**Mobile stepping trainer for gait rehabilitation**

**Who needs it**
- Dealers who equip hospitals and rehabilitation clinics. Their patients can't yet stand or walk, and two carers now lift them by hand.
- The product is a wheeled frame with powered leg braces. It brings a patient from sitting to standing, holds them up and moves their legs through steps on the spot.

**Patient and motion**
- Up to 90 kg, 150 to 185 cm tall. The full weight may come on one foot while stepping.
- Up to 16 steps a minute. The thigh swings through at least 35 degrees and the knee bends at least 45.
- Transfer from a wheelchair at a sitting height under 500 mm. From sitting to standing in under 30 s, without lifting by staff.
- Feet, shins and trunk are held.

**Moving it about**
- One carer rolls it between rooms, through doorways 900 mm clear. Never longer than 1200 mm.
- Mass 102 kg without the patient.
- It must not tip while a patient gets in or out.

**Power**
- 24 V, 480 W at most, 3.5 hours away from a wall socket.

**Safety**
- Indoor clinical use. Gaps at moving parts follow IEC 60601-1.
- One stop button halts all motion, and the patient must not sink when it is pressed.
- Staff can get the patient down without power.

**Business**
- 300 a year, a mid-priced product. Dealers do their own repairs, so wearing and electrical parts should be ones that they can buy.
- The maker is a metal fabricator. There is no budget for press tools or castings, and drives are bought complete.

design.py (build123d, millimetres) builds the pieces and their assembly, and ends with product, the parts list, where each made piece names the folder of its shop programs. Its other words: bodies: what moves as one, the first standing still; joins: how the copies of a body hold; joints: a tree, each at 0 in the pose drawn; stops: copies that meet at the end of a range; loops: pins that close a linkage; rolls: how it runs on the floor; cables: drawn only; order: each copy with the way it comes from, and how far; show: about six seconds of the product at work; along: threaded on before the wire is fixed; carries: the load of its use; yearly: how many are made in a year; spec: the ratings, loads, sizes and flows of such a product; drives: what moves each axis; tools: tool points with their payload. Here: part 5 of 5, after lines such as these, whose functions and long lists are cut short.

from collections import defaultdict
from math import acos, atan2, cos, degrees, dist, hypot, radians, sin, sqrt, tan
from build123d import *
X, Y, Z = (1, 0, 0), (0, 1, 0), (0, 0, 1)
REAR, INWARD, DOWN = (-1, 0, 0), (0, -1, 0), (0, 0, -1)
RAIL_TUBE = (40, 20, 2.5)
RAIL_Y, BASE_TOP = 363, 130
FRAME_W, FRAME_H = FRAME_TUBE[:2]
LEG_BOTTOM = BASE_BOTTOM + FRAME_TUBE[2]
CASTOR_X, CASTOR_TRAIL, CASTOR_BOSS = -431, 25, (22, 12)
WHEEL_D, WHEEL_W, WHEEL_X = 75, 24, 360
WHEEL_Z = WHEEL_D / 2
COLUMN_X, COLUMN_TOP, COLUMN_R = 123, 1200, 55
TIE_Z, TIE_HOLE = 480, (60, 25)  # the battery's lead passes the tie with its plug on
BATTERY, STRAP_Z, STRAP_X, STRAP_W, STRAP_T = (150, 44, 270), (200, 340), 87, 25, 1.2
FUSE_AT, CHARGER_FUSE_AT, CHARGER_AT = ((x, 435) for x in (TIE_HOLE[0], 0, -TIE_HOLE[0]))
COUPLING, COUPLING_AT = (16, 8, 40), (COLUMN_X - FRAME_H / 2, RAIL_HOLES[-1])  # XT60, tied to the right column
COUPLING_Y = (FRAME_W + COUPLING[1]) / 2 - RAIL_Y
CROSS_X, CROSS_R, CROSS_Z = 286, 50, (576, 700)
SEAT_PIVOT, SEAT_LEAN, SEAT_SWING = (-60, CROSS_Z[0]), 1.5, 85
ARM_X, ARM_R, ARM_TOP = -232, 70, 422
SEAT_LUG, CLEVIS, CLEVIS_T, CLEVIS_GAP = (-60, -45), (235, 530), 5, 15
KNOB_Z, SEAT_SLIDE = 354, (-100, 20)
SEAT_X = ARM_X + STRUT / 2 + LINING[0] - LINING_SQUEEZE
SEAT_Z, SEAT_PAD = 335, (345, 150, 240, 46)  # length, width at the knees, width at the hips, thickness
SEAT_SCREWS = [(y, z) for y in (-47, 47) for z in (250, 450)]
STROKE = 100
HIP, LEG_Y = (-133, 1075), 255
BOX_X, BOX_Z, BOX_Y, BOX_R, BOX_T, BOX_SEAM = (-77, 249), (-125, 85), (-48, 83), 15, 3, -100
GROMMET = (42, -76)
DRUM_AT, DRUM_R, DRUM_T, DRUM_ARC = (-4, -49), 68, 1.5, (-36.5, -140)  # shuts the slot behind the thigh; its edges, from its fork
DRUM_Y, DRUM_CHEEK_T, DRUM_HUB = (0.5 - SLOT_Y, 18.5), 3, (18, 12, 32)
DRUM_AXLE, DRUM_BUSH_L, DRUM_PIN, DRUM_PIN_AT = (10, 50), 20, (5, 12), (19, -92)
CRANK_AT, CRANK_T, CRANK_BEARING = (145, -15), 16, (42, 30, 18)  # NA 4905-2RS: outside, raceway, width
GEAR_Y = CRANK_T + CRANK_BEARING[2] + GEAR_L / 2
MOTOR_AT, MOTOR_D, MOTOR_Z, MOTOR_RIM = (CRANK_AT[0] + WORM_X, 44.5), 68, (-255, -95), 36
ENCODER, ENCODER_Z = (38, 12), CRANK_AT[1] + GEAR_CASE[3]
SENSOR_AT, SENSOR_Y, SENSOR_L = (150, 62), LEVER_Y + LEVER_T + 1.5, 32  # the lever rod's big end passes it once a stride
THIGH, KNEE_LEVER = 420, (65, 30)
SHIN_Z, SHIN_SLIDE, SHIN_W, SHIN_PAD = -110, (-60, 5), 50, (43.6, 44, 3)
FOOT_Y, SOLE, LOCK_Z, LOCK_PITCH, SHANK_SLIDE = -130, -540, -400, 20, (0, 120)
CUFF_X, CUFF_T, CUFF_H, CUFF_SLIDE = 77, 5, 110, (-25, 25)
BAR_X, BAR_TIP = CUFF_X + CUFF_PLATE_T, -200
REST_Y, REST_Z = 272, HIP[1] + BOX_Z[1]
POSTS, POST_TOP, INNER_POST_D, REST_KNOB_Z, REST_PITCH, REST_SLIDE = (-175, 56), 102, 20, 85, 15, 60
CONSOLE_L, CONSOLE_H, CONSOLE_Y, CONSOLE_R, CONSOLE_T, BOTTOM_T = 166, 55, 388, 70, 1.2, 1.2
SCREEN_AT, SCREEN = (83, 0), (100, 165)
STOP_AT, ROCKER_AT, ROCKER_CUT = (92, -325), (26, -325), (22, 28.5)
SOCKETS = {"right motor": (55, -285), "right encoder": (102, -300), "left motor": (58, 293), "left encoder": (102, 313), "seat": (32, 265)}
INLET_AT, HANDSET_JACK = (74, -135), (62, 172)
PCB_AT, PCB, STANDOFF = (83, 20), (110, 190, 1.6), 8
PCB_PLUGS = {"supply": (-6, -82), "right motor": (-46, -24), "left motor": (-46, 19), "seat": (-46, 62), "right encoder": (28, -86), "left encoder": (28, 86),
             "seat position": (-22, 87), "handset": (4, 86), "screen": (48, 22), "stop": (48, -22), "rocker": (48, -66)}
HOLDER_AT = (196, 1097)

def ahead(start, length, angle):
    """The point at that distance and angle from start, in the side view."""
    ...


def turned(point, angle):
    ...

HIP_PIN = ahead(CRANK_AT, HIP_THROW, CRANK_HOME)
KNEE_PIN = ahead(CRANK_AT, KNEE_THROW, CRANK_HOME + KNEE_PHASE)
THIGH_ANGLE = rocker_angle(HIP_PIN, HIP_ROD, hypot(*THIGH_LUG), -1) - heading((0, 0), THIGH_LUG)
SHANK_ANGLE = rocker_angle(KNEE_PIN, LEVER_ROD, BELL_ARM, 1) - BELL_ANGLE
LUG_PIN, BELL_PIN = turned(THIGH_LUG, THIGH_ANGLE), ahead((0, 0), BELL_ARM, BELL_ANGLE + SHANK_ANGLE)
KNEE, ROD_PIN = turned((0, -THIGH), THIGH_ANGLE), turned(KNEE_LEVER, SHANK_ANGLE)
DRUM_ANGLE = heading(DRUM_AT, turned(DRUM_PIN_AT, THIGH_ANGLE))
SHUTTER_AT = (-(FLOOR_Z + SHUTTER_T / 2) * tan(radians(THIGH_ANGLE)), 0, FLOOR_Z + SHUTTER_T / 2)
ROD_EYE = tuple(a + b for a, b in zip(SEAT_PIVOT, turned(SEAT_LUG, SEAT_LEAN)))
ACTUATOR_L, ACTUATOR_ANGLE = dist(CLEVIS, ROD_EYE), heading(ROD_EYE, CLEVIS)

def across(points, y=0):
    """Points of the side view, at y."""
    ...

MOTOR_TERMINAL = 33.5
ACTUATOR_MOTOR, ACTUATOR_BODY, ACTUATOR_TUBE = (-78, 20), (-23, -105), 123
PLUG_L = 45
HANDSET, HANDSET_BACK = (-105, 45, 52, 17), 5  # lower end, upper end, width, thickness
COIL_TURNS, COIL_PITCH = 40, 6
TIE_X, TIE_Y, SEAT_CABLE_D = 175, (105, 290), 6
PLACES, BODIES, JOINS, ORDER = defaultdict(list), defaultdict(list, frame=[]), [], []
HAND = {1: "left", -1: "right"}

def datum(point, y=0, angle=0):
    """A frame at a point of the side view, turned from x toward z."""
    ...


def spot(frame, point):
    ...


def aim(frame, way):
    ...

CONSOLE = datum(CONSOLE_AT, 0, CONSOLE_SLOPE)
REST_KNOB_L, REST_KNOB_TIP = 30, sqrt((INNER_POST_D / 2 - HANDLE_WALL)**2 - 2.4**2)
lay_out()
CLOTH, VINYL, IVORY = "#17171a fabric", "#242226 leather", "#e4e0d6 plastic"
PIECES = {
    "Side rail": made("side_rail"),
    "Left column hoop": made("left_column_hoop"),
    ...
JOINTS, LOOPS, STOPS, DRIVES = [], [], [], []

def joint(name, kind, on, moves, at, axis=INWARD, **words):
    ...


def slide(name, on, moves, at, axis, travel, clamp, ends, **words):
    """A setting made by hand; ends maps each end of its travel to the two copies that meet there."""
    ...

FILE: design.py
def leg_joints(s, n):
    hand, hip = HAND[s], datum(HIP, s * LEG_Y)
    knee = hip * datum(KNEE, 0, SHANK_ANGLE)
    pin = lambda point, y=0: spot(hip, (point[0], s * y, point[1]))
    crank, thigh, shank, bell, hip_rod, lever_rod, knee_rod = (f"{hand} {body}" for body in ("crank", "thigh", "shank", "bell crank", "hip rod", "lever rod", "knee rod"))
    joint(crank, "hinge", "frame", crank, pin(CRANK_AT, GEAR_Y))
    joint(f"{hand} hip", "hinge", "frame", thigh, pin((0, 0)), range=[-18, 23.5])
    joint(f"{hand} knee", "hinge", thigh, shank, pin(KNEE), Y, range=[-0.5, 52.5])
    joint(bell, "hinge", "frame", bell, pin((0, 0), -25))
    joint(f"{hand} shutter", "slide", "frame", f"{hand} shutter", spot(hip, SHUTTER_AT), X)
    LOOPS.append({"between": [thigh, f"{hand} shutter"], "at": spot(hip, SHUTTER_AT), "axis": Y, "type": "slot", "along": aim(datum((0, 0), 0, THIGH_ANGLE), Z)})
    joint(f"{hand} drum", "hinge", "frame", f"{hand} drum", pin(DRUM_AT, DRUM_Y[1] + DRUM_HUB[2] - DRUM_BUSH_L / 2))
    LOOPS.append({"between": [f"{hand} drum", thigh], "at": pin(turned(DRUM_PIN_AT, THIGH_ANGLE), DRUM_Y[1] + DRUM_CHEEK_T / 2), "axis": Y, "type": "slot", "along": aim(datum((0, 0), 0, DRUM_ANGLE), X)})
    joint(hip_rod, "hinge", crank, hip_rod, pin(HIP_PIN, -5))
    joint(lever_rod, "hinge", crank, lever_rod, pin(KNEE_PIN, 9))
    joint(knee_rod, "hinge", bell, knee_rod, pin(ROD_PIN, -15))
    LOOPS.extend([{"between": [hip_rod, thigh], "at": pin(LUG_PIN, -5), "axis": Y}, {"between": [lever_rod, bell], "at": pin(BELL_PIN, 9), "axis": Y},
                  {"between": [knee_rod, shank], "at": spot(knee, (KNEE_LEVER[0], -15 * s, KNEE_LEVER[1])), "axis": Y}])
    # 200 W at 8 rpm (16 steps a minute), 46% through both stages; the board trips at 135 N m, and 90 kg on one foot ask 100 N m with friction.
    # The worm locks itself, and there is no separate brake
    DRIVES.append({"joint": crank, "by": [f"{hand.title()} gearbox-1", f"Gear shaft-{n}"], "rated": 110, "peak": 135, "speed": 48, "brake": True})
    lock, tube = f"{hand} shank lock", f"Outer shank-{n}"
    joint(lock, "screw", shank, lock, spot(knee, (0, 0, LOCK_Z)), aim(knee, REAR), pitch=1, range=[0, 360 * 40], comes_out=True)
    slide(f"{hand} shank length", shank, f"{hand} foot", spot(knee, (0, 0, LOCK_Z)), aim(knee, Z), SHANK_SLIDE, [f"Cam bolt M6x40-{n}", f"Inner shank-{n}"], {end: [f"Stop pin-{n}", tube] for end in SHANK_SLIDE}, after={lock: 360 * 40})
    slide(f"{hand} shin height", shank, f"{hand} shin bracket", spot(knee, (0, 0, SHIN_Z)), aim(knee, Z), SHIN_SLIDE, [f"Shin clamp-{n}", tube], {end: [f"Cam bolt M6x50-{n}", tube] for end in SHIN_SLIDE})
    slide(f"{hand} cuff", f"{hand} shin bracket", f"{hand} cuff", spot(knee, (BAR_X, s * FOOT_Y, SHIN_Z)), (0, s, 0), CUFF_SLIDE, [f"Cuff plate-{n}", f"Shin bar-{n}"], {end: [f"Cuff stud-{n}", f"Shin bar-{n}"] for end in CUFF_SLIDE})
    joint(f"{hand} castor", "hinge", "frame", f"{hand} castor", (CASTOR_X, s * RAIL_Y, LEG_BOTTOM - CASTOR_BOSS[1]), Z)
    joint(f"{hand} rear wheel", "hinge", f"{hand} castor", f"{hand} rear wheel", (CASTOR_X - CASTOR_TRAIL, s * RAIL_Y, WHEEL_Z), Y)
    joint(f"{hand} front wheel", "hinge", "frame", f"{hand} front wheel", (WHEEL_X, s * RAIL_Y, WHEEL_Z), Y)
    for x, end in zip(POSTS, ("rear", "front")):
        joint(f"{hand} {end} knob", "screw", "frame", f"{hand} {end} knob", (x, s * (REST_Y - 15), REST_Z + REST_KNOB_Z), (0, -s, 0), pitch=1, range=[0, 360 * REST_KNOB_L], comes_out=True)


for number, hand_side in enumerate(HAND, 1):
    leg_joints(hand_side, number)
SEAT_FRAME = datum(SEAT_PIVOT, 0, SEAT_LEAN)
joint("seat swing", "hinge", "frame", "seat arm", across([SEAT_PIVOT])[0], range=[0, SEAT_SWING])
joint("actuator tilt", "hinge", "frame", "actuator", across([CLEVIS])[0])
joint("actuator stroke", "slide", "actuator", "actuator rod", across([ROD_EYE])[0], aim(datum(CLEVIS, 0, ACTUATOR_ANGLE), X), range=[0, STROKE])
LOOPS.append({"between": ["actuator rod", "seat arm"], "at": across([ROD_EYE])[0], "axis": Y})
# The actuator's 8 kN give 520 N m with the seat lowered, 600 at 60 degrees and 370 raised, where 90 kg on the pad's wide end ask 420, 440 and 170.
# Its rating is the one with the seat lowered, and its brake is its self-locking worm and screw
DRIVES.append({"joint": "seat swing", "by": ["Actuator housing-1", "Actuator rod-1"], "rated": 520, "peak": 520, "speed": 3.4, "brake": True})

slide("seat position", "seat arm", "seat", spot(SEAT_FRAME, (ARM_X, 0, KNOB_Z)), aim(SEAT_FRAME, Z), SEAT_SLIDE, ["Seat lining-1", "Seat arm-1"], {end: ["Seat knob-1", "Seat arm-1"] for end in SEAT_SLIDE})
slide("armrest height", "frame", "armrests", (POSTS[0], REST_Y, REST_Z + REST_KNOB_Z), Z, [0, REST_SLIDE], ["Armrest knob-1", "Inner post-1"], {0: ["Inner post-1", "Armrest base-1"]},
      after={f"{hand} {end} knob": 360 * 20 for hand in HAND.values() for end in ("rear", "front")}, comes_out=True)

def cable(d, *corners, finish="black rubber", end_on="frame"):
    """A cable through corners (x, y, z), bent at four diameters' radius, or (x, y, z, radius)."""
    points = [Vector(*corner[:3]) for corner in corners]
    ways = [(b - a).normalized() for a, b in zip(points, points[1:])]
    through = [(points[0], ways[0])]
    for corner, point, into, out in zip(corners[1:], points[1:], ways, ways[1:]):
        radius, half = corner[3] if len(corner) > 3 else 4 * d, radians(into.get_angle(out)) / 2
        middle = point + (out - into).normalized() * (radius / cos(half) - radius)
        through += [(point - into * radius * tan(half), into), *[(middle, (into + out).normalized())] * (half > 0.5), (point + out * radius * tan(half), out)]
    through.append((points[-1], ways[-1]))
    bodies = ["frame"] * (len(through) - 1) + [end_on]
    return {"d": d, "finish": finish, "through": [[body, [round(v, 2) for v in point], [round(v, 4) for v in way]] for body, (point, way) in zip(bodies, through)]}


def in_console(*corners):
    return [(*spot(CONSOLE, corner[:3]), *corner[3:]) for corner in corners]


def in_hip_box(s, *corners):
    return [(HIP[0] + x, s * (LEG_Y + y), HIP[1] + z, *radius) for x, y, z, *radius in corners]


def hanging(socket, plug, drop, radius):
    """From the back of a plug under the console to the corner where its cable turns down."""
    return in_console((*socket, BOTTOM_T - plug), (*socket, BOTTOM_T - plug - drop, radius))


def hip_cables(s):
    hand, (y, z), wall = HAND[s], GROMMET, BOX_X[1]
    motor, encoder = SOCKETS[f"{hand} motor"], SOCKETS[f"{hand} encoder"]
    level, (x0, z0), riser, behind = ENCODER_Z + ENCODER[1] / 2, SENSOR_AT, wall - 12, SENSOR_Y + SENSOR_L + 11
    rim = [ahead((MOTOR_AT[0], GEAR_Y), ENCODER[0] / 2, angle) for angle in (-45, -143)]
    return [cable(6, *hanging(motor, PLUG_L, 25, 50), (240, motor[1], 950, 50), (170, s * 292, 920, 26), *in_hip_box(s, (wall + 22, y - 2, z - 5.5), (MOTOR_AT[0] + MOTOR_TERMINAL, y - 2, z - 5.5))),
            cable(4, *hanging(encoder, PLUG_L, 40, 90), (285, encoder[1], 940, 65), (166, s * 307, 920, 22), *in_hip_box(s, (wall + 32, y - 4.5, z + 4.5), (riser, y - 4.5, z + 4.5, 13), (riser, y - 4.5, level, 13), (*rim[0], level))),
            cable(3, *in_hip_box(s, (x0, SENSOR_Y + SENSOR_L, z0), (x0, behind, z0, 10), (x0 + 18, behind, level), (*rim[1], level)))]


def supply_cables():
    (x, z), y, half, column, battery = COUPLING_AT, COUPLING_Y, COUPLING[2] / 2, -RAIL_Y, BASE_TOP + BATTERY[2]
    tags = column + FRAME_W / 2 - 16
    return [cable(7, *hanging(INLET_AT, PLUG_L + 20, 22, 35), (258, -170, 940, 45), (150, -262, 922, 40), (x, y, 922), (x, y, z + half)),
            cable(7, (x, y, z - half), (x, y, z - 60, 50), (TIE_HOLE[0], y, z - 130, 60), (TIE_HOLE[0], column, z - 230, 60), (FUSE_AT[0], column, FUSE_AT[1] + 6.5)),
            cable(4, (CHARGER_AT[0] + 4, tags, CHARGER_AT[1]), (CHARGER_FUSE_AT[0] - 6.5, tags, CHARGER_AT[1])),
            *[cable(d, (fuse[0], column, fuse[1] - 6.5), (fuse[0], column, battery)) for d, fuse in ((7, FUSE_AT), (4, CHARGER_FUSE_AT))]]


def seat_cable():
    under, upright = CROSS_Z[0] - (RAIL_TUBE[0] + SEAT_CABLE_D + 1) / 2, (COLUMN_X + 8, RAIL_Y - FRAME_W / 2 - 6)
    ram, (x, y) = datum(CLEVIS, 0, ACTUATOR_ANGLE), ACTUATOR_MOTOR
    return cable(SEAT_CABLE_D, *hanging(SOCKETS["seat"], PLUG_L, 35, 50), (215, 280, 935, 45), (*upright, 890, 45), (*upright, under), (TIE_X - 14, RAIL_Y, under), (CROSS_X, RAIL_Y, under, CROSS_R),
                 (CROSS_X, 65, under), (*spot(ram, (x, 110, -12)), 30), spot(ram, (x, y + 21, -12)), end_on="actuator")


def handset_cable():
    x, y, z = HOLDER_AT[0], CONSOLE_Y + HANDSET_BACK + HANDSET[3] / 2, HOLDER_AT[1] + HANDSET[0] - COIL_TURNS * COIL_PITCH
    plug = [(HANDSET_JACK[0], HANDSET_JACK[1] + run, BOTTOM_T - 26) for run in (54, 26)]
    return cable(4, (x, y, z), (x, y, z - 30, 17), (x + 5, 225, z + 50, 90), *in_console((*plug[0], 20), plug[1]), finish=IVORY)


def console_leads():
    """The leads from the top lie in loops, so that the tray can be let down 150 mm with all of them plugged in."""
    board, socket_back, screen = STANDOFF + PCB[2], BOTTOM_T + 8, CONSOLE_H - STANDOFF - PCB[2] / 2
    at = {name: (PCB_AT[0] + x, PCB_AT[1] + y) for name, (x, y) in PCB_PLUGS.items()}
    runs = [(HANDSET_JACK, "handset", 3, 27), (SOCKETS["seat"], "seat", 4, 27), (SOCKETS["seat"], "seat position", 3, 23)]
    runs += [(SOCKETS[f"{hand} {unit}"], f"{hand} {unit}", d, 35) for hand in HAND.values() for unit, d in (("motor", 5), ("encoder", 4))]
    leads = [(d, (*socket, socket_back), (*socket, z), (*at[name], z), (*at[name], board)) for socket, name, d, z in runs]
    (x, y), level = at["supply"], board + 3  # its plug lies flat, beyond the board's edge
    leads.append((6, (*INLET_AT, socket_back), (*INLET_AT, 30, 19), (120, -172, 27, 19), (148, -118, level + 2, 19), (x, -118, level, 19), (x, y, level)))
    (x, y), (x1, y1) = STOP_AT, ROCKER_AT
    loops = {"stop": (3, (x, y + 7.5, 33), (x, y + 45, 33), (x - 20, -255, 46), (152, -235, 46), (100, -190, 46), (152, -160, 40), (145, -60, 30)),
             "rocker": (3, (x1, y1 + ROCKER_CUT[1] / 2, 37), (x1, -275, 37), (12, -245, 47), (75, -220, 47), (16, -175, 47), (128, -135, 44), (128, -100, 30)),
             "screen": (4, (128, SCREEN[1] / 2 + 12.5, screen), (128, 200, screen, 13), (156, 200, 34, 13), (156, 90, 30))}
    leads += [(*loop, (*at[name], 30), (*at[name], board)) for name, loop in loops.items()]
    return [cable(d, *in_console(*corners)) for d, *corners in leads]


# Rails
#   24 V, 21 A at most: battery > 25 A fuse > XT60 coupling > supply cable (2 x 2.5 mm2, thin wall) > power inlet > board J1.
#   Charging, 4 A: capped charger socket > 5 A fuse > battery.
#   24 V switched, 2 A: board fuse > rocker (J10); it feeds the 5 V converter, both home sensors and the relay's coil.
#   24 V motor rail, 21 A: through relay K1, whose coil runs through the stop button's NC contact (J9), so the button cuts all drives.
#     The same contact charges the rail through 47 ohms before K1 closes; the controller reads the rail, and so finds a welded contact.
#   5 V, 3 A: converter U2, for the controller U1, the gate drivers, the current sensors, the encoders, the seat's potentiometer, the screen and the handset.
# Loads and inputs
#   Right and left hip motor, 10.4 A, half a turn apart: H-bridges with gate drivers U3 (J2) and U6 (J3) > GX16-6, three pins a pole > motor cable (2 x 1.5 mm2).
#     A sensor in each motor's lead is read by the controller, which stops on a current that departs from the last strides' (a spasm).
#     Over 13 A, either way, a comparator trips a latch (U12) that stops all three bridges without the controller, until the stop button is pressed or the power cycled.
#   Seat actuator, 4.5 A, with its own end switches, never run with the hips: H-bridge with U9 (J4) > GX16-5 > seat cable (2 x 1 and 3 x 0.25 mm2).
#     Its potentiometer (J12) tells where the seat is: the hips run only with the seat raised.
#   Right and left Hall encoder and home sensor: controller inputs (J5, J6) > GX16-7 > six-core cable; the sensor's lead joins it in the encoder's cap.
#   Screen: serial port 0 (J7). Handset: serial port 1 (J8) > M12 socket > coiled lead.
CABLES = [*hip_cables(1), *hip_cables(-1), *supply_cables(), seat_cable(), handset_cable(), *console_leads()]

product = {
    "name": "Mobile standing and stepping trainer",
    "yearly": 300,
    "pieces": PIECES,
    "bodies": dict(BODIES),
    "joins": JOINS,
    "joints": JOINTS,
    "stops": STOPS,
    "loops": LOOPS,
    "drives": DRIVES,
    "tools": [{"on": "Seat cover-1", "at": spot(SEAT_FRAME, (SEAT_X + SEAT_PAD[3], 0, SEAT_SCREWS[1][1])), "payload_kg": 90},
              *[{"on": f"Footplate-{n}", "at": spot(datum(HIP, s * LEG_Y) * datum(KNEE, 0, SHANK_ANGLE), (30, s * FOOT_Y, SOLE)), "payload_kg": 90} for n, s in enumerate(HAND, 1)]],
    "carries": [{"on": ["Footplate-1", "Footplate-2"], "newtons": 900}, {"on": ["Arm pad cover-1", "Arm pad cover-2"], "newtons": 450}, {"on": ["Seat cover-1"], "newtons": 300, "way": REAR}],
    "rolls": {"along": X, "wheels": [[f"{hand} {end} wheel", f"{piece}-{n}"] for n, hand in enumerate(HAND.values(), 1) for end, piece in (("front", "Front wheel"), ("rear", "Castor wheel"))]},
    "cables": CABLES,
    "order": ORDER,
    "show": [{"move": {"seat swing": SEAT_SWING}, "seconds": 1.2}, {"move": {"seat swing": 0}, "seconds": 1.4}, {"move": {"right crank": 180}, "seconds": 0.7, "steady": True},
             {"move": {"right crank": 900, "left crank": 720}, "seconds": 3, "steady": True}, {"move": {"right crank": 1080}, "seconds": 0.7, "steady": True}],
    "spec": {"size": [950, 780, None], "grams": 102000, "volts": 24, "watts": 480, "run_hours": 3.5,
             "loads": [{"joint": "seat swing", "newton_metres": 440}, {"on": "Cuff plate-1", "newtons": 910, "way": X}]},
}
